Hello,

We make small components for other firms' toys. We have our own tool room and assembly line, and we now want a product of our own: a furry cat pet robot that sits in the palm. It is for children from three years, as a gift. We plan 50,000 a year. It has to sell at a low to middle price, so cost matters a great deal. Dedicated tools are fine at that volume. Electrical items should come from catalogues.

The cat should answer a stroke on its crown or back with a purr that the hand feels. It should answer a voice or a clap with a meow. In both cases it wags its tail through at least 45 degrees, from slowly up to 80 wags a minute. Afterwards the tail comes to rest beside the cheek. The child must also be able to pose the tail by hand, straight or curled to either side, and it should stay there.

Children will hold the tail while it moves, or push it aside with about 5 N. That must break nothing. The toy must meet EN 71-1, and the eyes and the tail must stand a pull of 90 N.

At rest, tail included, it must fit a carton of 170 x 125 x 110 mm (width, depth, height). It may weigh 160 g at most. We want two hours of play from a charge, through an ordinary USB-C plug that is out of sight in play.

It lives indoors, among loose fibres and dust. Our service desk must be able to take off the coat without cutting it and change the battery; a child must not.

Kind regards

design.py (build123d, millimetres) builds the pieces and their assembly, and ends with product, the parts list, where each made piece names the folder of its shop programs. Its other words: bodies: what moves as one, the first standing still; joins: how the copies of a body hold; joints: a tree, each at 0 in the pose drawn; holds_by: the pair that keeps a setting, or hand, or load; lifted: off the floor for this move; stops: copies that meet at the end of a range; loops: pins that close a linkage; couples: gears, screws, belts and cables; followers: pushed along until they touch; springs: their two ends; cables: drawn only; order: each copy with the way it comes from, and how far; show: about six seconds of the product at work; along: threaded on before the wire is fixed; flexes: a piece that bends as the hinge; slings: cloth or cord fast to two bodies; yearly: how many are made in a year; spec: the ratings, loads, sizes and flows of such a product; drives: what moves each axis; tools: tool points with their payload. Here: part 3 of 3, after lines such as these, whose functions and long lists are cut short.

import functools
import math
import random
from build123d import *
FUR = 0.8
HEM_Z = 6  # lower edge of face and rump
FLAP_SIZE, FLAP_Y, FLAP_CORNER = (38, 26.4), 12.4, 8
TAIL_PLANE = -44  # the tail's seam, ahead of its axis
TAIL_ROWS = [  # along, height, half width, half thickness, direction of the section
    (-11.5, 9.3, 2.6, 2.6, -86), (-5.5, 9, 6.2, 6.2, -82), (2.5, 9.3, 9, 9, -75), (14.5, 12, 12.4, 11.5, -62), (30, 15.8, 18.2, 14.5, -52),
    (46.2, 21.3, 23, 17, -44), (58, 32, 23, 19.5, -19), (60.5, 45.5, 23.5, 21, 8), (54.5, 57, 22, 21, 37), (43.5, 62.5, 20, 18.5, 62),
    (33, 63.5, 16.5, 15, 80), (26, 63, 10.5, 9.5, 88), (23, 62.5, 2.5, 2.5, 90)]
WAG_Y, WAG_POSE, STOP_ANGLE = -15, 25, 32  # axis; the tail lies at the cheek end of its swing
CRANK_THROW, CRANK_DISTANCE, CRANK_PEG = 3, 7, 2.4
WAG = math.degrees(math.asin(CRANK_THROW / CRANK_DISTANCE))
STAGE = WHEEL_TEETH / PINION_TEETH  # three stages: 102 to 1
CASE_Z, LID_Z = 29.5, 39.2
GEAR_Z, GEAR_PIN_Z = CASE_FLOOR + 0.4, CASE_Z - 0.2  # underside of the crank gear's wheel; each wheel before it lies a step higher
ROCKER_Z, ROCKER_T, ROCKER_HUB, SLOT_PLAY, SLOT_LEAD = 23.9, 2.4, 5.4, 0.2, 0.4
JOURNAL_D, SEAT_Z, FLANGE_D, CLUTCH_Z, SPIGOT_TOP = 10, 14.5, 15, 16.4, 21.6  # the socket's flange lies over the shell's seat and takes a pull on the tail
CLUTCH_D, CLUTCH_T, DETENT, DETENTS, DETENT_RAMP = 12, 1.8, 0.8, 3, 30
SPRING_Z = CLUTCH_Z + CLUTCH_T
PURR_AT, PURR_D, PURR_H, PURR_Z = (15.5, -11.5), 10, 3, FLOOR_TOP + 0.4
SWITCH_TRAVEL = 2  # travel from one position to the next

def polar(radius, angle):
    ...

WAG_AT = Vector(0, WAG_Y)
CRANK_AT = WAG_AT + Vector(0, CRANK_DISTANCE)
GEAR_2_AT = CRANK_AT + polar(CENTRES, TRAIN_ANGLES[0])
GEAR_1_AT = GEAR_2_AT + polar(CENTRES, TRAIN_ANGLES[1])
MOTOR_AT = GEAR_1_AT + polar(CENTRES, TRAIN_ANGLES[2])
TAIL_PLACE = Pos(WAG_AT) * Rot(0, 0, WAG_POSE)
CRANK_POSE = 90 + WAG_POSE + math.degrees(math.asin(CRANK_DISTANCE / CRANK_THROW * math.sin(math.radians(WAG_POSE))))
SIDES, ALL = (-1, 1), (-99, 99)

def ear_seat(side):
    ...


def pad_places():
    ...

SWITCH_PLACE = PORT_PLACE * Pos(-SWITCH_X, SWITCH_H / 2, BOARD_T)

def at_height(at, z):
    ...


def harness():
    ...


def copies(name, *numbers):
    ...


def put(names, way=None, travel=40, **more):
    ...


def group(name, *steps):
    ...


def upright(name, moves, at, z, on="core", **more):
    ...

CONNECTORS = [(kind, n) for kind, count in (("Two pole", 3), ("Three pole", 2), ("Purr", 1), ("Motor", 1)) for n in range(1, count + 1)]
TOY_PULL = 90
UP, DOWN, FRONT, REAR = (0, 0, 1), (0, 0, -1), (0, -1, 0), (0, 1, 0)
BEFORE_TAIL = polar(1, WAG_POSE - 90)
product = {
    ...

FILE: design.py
    "bodies": {
        "core": ["Lower shell-1"],
        "rocker": ["Rocker-1", "Clutch spring-1"],
        "clutch ring": ["Clutch ring-1"],
        "tail": ["Tail socket-1", "Rocker pin-1", "Spine cap-1", "Screw-14", "Tail spine-1", "Spine sheath-1", "Tail filling-1", "Tail front-1", "Tail back-1", "Care label-1"],
        "crank": ["Crank gear-1", "Crank-1", "Gear pin-3", "Home magnet-1"],
        "second gear": ["Compound gear-2", "Gear pin-2"],
        "first gear": ["Compound gear-1", "Gear pin-1"],
        "motor rotor": ["Tail motor shaft-1", "Motor pinion-1"],
        "purr rotor": ["Purr rotor-1"],
        "switch lever": ["Switch lever-1"],
        "flap": ["Belly flap-1", "Loop tape-1"],
    },
    "joins": [
        # knurls hold these
        ["Motor pinion-1", "Tail motor shaft-1", "press"], ["Rocker pin-1", "Tail socket-1", "press"],
        ["Gear pin-1", "Compound gear-1", "press"], ["Gear pin-2", "Compound gear-2", "press"], ["Gear pin-3", "Crank gear-1", "press"],
        # light presses, for handling: flats take the torque, a rib keeps the motor in and the rocker keeps the crank on
        ["Tail motor-1", "Gear case-1", "press"], ["Crank-1", "Crank gear-1", "press"], ["Home magnet-1", "Crank gear-1", "press"],
        ["Spine sheath-1", "Spine cap-1", "press"],  # squeezed in the cap's groove
        ["Tail cuff-1", "Lower shell-1", "glue"], ["Home sensor-1", "Main board-1", "solder"],
        ["Purr motor-1", "Lower shell-1", "glue"], ["Cell tape-1", "Lower shell-1", "glue"], ["Cell-1", "Cell tape-1", "glue"],
        ["Speaker gasket-1", "Lower shell-1", "glue"], ["Microphone can-1", "Microphone boot-1", "press"], ["Slide switch-1", "Port board-1", "solder"],
        *[[f"{kind} socket-{n}", "Main board-1", "solder"] for kind, n in CONNECTORS],
        *[[f"{kind} plug-{n}", f"{kind} socket-{n}", "press"] for kind, n in CONNECTORS],
        *[join for n in (1, 2) for join in (
            [f"Touch pad-{n}", "Upper shell-1", "glue"],
            [f"Eye cup-{n}", "Face fur-1", "glue"],  # only keeps the pupil from turning; the lock washer takes a pull
            [f"Iris-{n}", f"Eye cup-{n}", "glue"],  # only holds it until the bezel is rolled
            [f"Eye cup-{n}", f"Eye dome-{n}", "stake"], [f"Lock washer-{n}", f"Eye cup-{n}", "snap"],
            [f"Ear front-{n}", f"Ear back-{n}", "sew"], [f"Ear front-{n}", "Face fur-1", "sew"], [f"Ear back-{n}", "Back fur-1", "sew"],
            [f"Foot-{n}", "Belly fur-1", "sew"], [f"Skin anchor-{n}", "Belly fur-1", "sew"], [f"Skin anchor-{n}", "Lower shell-1", "snap"])],
        ["Face fur-1", "Back fur-1", "sew"], ["Face fur-1", "Belly fur-1", "sew"], ["Rump fur-1", "Belly fur-1", "sew"],
        ["Face fur-1", "Rump fur-1", "sew"], ["Zip-1", "Back fur-1", "sew"], ["Zip-1", "Rump fur-1", "sew"],
        ["Care label-1", "Tail front-1", "sew"], ["Belly flap-1", "Belly fur-1", "sew"], ["Loop tape-1", "Belly flap-1", "sew"],
        ["Front padding-1", "Upper shell-1", "glue"], ["Rear padding-1", "Upper shell-1", "glue"], ["Hook tape-1", "Lower shell-1", "glue"], ["Tail front-1", "Tail back-1", "sew"],
        # seams all round the neck take a pull on the tail into the coat
        ["Tail neck-1", "Tail back-1", "sew"], ["Tail neck-1", "Face fur-1", "sew"], ["Tail neck-1", "Belly fur-1", "sew"],
    ],
    "slings": [["Tail neck-1", "core", "tail"]],
    "joints": [
        upright("tail crank", "crank", CRANK_AT, CASE_Z),
        upright("tail wag", "rocker", WAG_AT, ROCKER_Z, range=[-WAG - WAG_POSE, WAG - WAG_POSE]),
        upright("clutch slip", "tail", WAG_AT, CLUTCH_Z, on="rocker", range=[-STOP_ANGLE - WAG_POSE, STOP_ANGLE - WAG_POSE], holds_by=["Clutch ring-1", "Tail socket-1"]),
        {**upright("clutch lift", "clutch ring", WAG_AT, CLUTCH_Z, on="rocker", range=[0, DETENT]), "type": "slide"},
        upright("second gear", "second gear", GEAR_2_AT, GEAR_Z),
        upright("first gear", "first gear", GEAR_1_AT, GEAR_Z),
        upright("motor", "motor rotor", MOTOR_AT, CASE_Z),
        upright("purr", "purr rotor", PURR_AT, PURR_Z),
        {"name": "power switch", "type": "slide", "on": "core", "moves": "switch lever", "at": list(SWITCH_PLACE.position), "axis": [-1, 0, 0], "range": [0, SWITCH_TRAVEL]},
        {"name": "belly flap", "type": "hinge", "on": "core", "moves": "flap", "at": [0, FLAP_Y + FLAP_SIZE[1] / 2, HEM_Z - FUR], "axis": [1, 0, 0], "range": [0, 100],
         "flexes": "Belly flap-1", "holds_by": ["Hook tape-1", "Loop tape-1"], "lifted": True},
    ],
    "stops": [{"joint": "clutch slip", "at": side * STOP_ANGLE - WAG_POSE, "between": ["Tail socket-1", "Lower shell-1"]} for side in SIDES],
    "loops": [{"between": ["rocker", "crank"], "type": "slot", "at": list(at_height(CRANK_AT + polar(CRANK_THROW, CRANK_POSE), ROCKER_Z + 1).position),
               "axis": [0, 0, 1], "along": list(polar(1, 90 + WAG_POSE))}],
    "couples": [
        {"follows": "second gear", "drive": "tail crank", "ratio": -STAGE, "between": ["Compound gear-2", "Crank gear-1"]},
        {"follows": "first gear", "drive": "second gear", "ratio": -STAGE, "between": ["Compound gear-1", "Compound gear-2"]},
        {"follows": "motor", "drive": "first gear", "ratio": -STAGE, "between": ["Motor pinion-1", "Compound gear-1"]},
    ],
    "followers": [{"joint": "clutch lift", "between": ["Clutch ring-1", "Tail socket-1"], "toward": -1}],
    "springs": [{"copy": "Clutch spring-1", "from": ["clutch ring", [0, WAG_Y, SPRING_Z]], "to": ["rocker", [0, WAG_Y, ROCKER_Z]]}],
    "drives": [
        {"joint": "tail crank", "by": ["Tail motor-1", "Tail motor shaft-1"], "rated": 0.025, "peak": 0.11, "speed": 590, "brake": False},
        {"joint": "purr", "by": ["Purr motor-1", "Purr rotor-1"], "rated": 0.00003, "peak": 0.0001, "speed": 60000, "brake": False},
    ],
    "tools": [{"on": "Tail spine-1", "at": list((TAIL_PLACE * Pos(TAIL_ROWS[7][0], TAIL_PLANE, TAIL_ROWS[7][1])).position), "payload_kg": 0}],
    # USB, 5 V 0.3 A: Type-C receptacle on the port board, port lead, charger TP4056 (0.25 A, watches the cell's thermistor).
    # Cell, 3.7 V, 0.4 A with everything running and 0.9 A as the motor starts, behind its own protection board: cell lead, then the load switch Q1, which the slide switch works through the port lead; off cuts every load.
    # Switched rail, 3.7 V, pulsed down to 3 V for the tail motor (0.21 A, Q2, motor lead) and the purr motor (0.07 A, Q3, purr lead); amplifier PAM8302A (speaker lead).
    # A stalled tail motor takes 0.75 A: the controller stops it when the home sensor stays silent, and the resettable fuse F1 (holds 0.25 A, trips at 0.5) does so if Q2 sticks.
    # Logic, 3.0 V 0.03 A from MCP1700: controller, sound flash, microphone stage Q4 (microphone lead), two touch inputs (touch lead), and the home sensor, which parks the tail at the cheek.
    # Plugs: 1 mm JST SH on the purr lead (two poles) and the motor lead (three, to keep it out of the purr's unfused socket), 1.25 mm PicoBlade on all others.
    # There is no brake, encoder or stop button, and no wire crosses the tail's joint.
    "cables": harness(),
    # To reach the core, the zip is opened, the anchors are unsnapped, the core is drawn out backward with its spine and the four shell screws are undone.
    "order": [
        put("Lower shell-1"),
        put("Tail cuff-1", DOWN), put("Hook tape-1", DOWN),
        # the clutch is stacked on the bench, with silicone grease on detents, dogs and journal, and one stroke of the press closes it
        group("clutch", put("Tail socket-1"), put("Clutch ring-1", UP, 15), put("Clutch spring-1", UP, 15), put("Rocker-1", UP, 15), put("Rocker pin-1", UP, 15)),
        put("@clutch", UP),
        put(["Purr motor-1", "Purr rotor-1"], UP),
        group("port", put("Port board-1"), put(["Slide switch-1", "Switch lever-1"], REAR, 10)),
        put("@port", UP),
        group("cell", put("Cell-1"), put("Cell tape-1", (1, 0, 0), 10)),
        put("@cell", UP),
        group("gearbox",
              put("Gear case-1"),
              group("motor", put(["Tail motor-1", "Tail motor shaft-1"]), put("Motor pinion-1", UP, 10)), put("@motor", DOWN, 20),
              group("gear 3", put("Crank gear-1"), put("Home magnet-1", DOWN, 10), put("Gear pin-3", UP, 15)), put("@gear 3", UP, 20),
              *[step for n in (2, 1) for step in (group(f"gear {n}", put(f"Compound gear-{n}"), put(f"Gear pin-{n}", UP, 15)), put(f"@gear {n}", UP, 20))],
              # teeth, pins and the crank's peg take silicone grease
              put("Gear lid-1", UP, 10), put(copies("Screw", 1, 2, 3, 4), UP, 15), put("Crank-1", DOWN, 10)),
        # the peg meets its slot: a setting pin holds the crank at home, and the nest holds the socket by its groove
        put("@gearbox", UP), put(copies("Screw", 5, 6, 7), UP),
        group("board", put("Main board-1"), put([f"{kind} socket-{n}" for kind, n in CONNECTORS], UP, 10), put("Home sensor-1", DOWN, 10)),
        put("@board", UP, 15), put(copies("Screw", 8, 9), UP, 15),
        put([f"Speaker {part}-1" for part in ("basket", "cone", "gasket", "terminals")], UP),
        group("microphone", put("Microphone boot-1"), put([f"Microphone {part}-1" for part in ("can", "cloth", "board", "terminals")], REAR, 10)),
        put("@microphone", UP, 15),
        # the pads go on the loose upper shell; their leads are soldered to the tabs and glued in the cleats before they are plugged in
        group("crown", put("Upper shell-1"), *[put(f"Touch pad-{n}", Plane(place).z_dir, 10) for n, place in enumerate(pad_places(), 1)]),
        put([f"{kind} plug-{n}" for kind, n in CONNECTORS], UP, 10),
        put("@crown", UP), put(copies("Screw", 10, 11, 12, 13), UP),
        put("Front padding-1", FRONT, 50), put("Rear padding-1", REAR, 50),
        # the coat is sewn inside out with ears and tail, and turned; the padded core, 280 round, is squeezed in through the open zip, 293 round, its spine straight and first, and the tail is curled last;
        group("face", put("Face fur-1"),
              *[step for n in (1, 2) for step in (
                  group(f"cup {n}", put(f"Eye cup-{n}"), put(f"Iris-{n}", FRONT, 10)),
                  group(f"eye {n}", put(f"Eye dome-{n}"), put(f"@cup {n}", REAR, 10)), put(f"@eye {n}", FRONT, 15))],
              put(copies("Lock washer", 1, 2), REAR, 45)),
        put("@face", FRONT, 50),
        group("back", put("Back fur-1"), put("Zip-1", DOWN, 10), put("Rump fur-1", DOWN, 10)), put("@back", REAR, 50),
        group("tail", put("Tail spine-1"), put("Spine sheath-1", along="Tail spine-1"), put("Tail filling-1", along="Spine sheath-1"),
              put("Tail front-1", BEFORE_TAIL, 30), put("Care label-1", -BEFORE_TAIL, 10), put("Tail back-1", -BEFORE_TAIL, 50), put("Tail neck-1", -BEFORE_TAIL, 40)),
        put("@tail", DOWN, 90), put("Spine cap-1", DOWN, 10), put("Screw-14", DOWN, 15),
        *[step for n, side in enumerate(SIDES, 1) for step in (
            group(f"ear {n}", put(f"Ear filling-{n}"), put(f"Ear front-{n}", FRONT, 20), put(f"Ear back-{n}", REAR, 20)),
            put(f"@ear {n}", Plane(ear_seat(side)).z_dir, 20))],
        group("belly", put("Belly fur-1"), put(copies("Skin anchor", 1, 2), UP, 10),
              *[step for n in (1, 2) for step in (group(f"foot {n}", put(f"Foot-{n}"), put(f"Foot filling-{n}", UP, 10)), put(f"@foot {n}", DOWN, 10))]),
        put("@belly", DOWN, 20),
        group("flap", put("Belly flap-1"), put("Loop tape-1", UP, 10)), put("@flap", DOWN, 10),
    ],
    "show": [
        {"move": {"purr": 2160}, "seconds": 1, "steady": True},
        {"move": {"tail crank": 360, "purr": 6480}, "seconds": 2.2, "steady": True},
        {"move": {"tail crank": 1440, "purr": 12240}, "seconds": 2.8, "steady": True},
    ],
    "spec": {
        "grams": 120,
        "volts": 3.7, "watts": 0.8, "run_hours": 2,
        # the tension test of EN 71-1, on an eye and on the tail's root
        "loads": [{"on": "Eye cup-1", "newtons": TOY_PULL, "way": list(FRONT)}, {"on": "Tail socket-1", "newtons": TOY_PULL, "way": list(DOWN)}],
    },
}
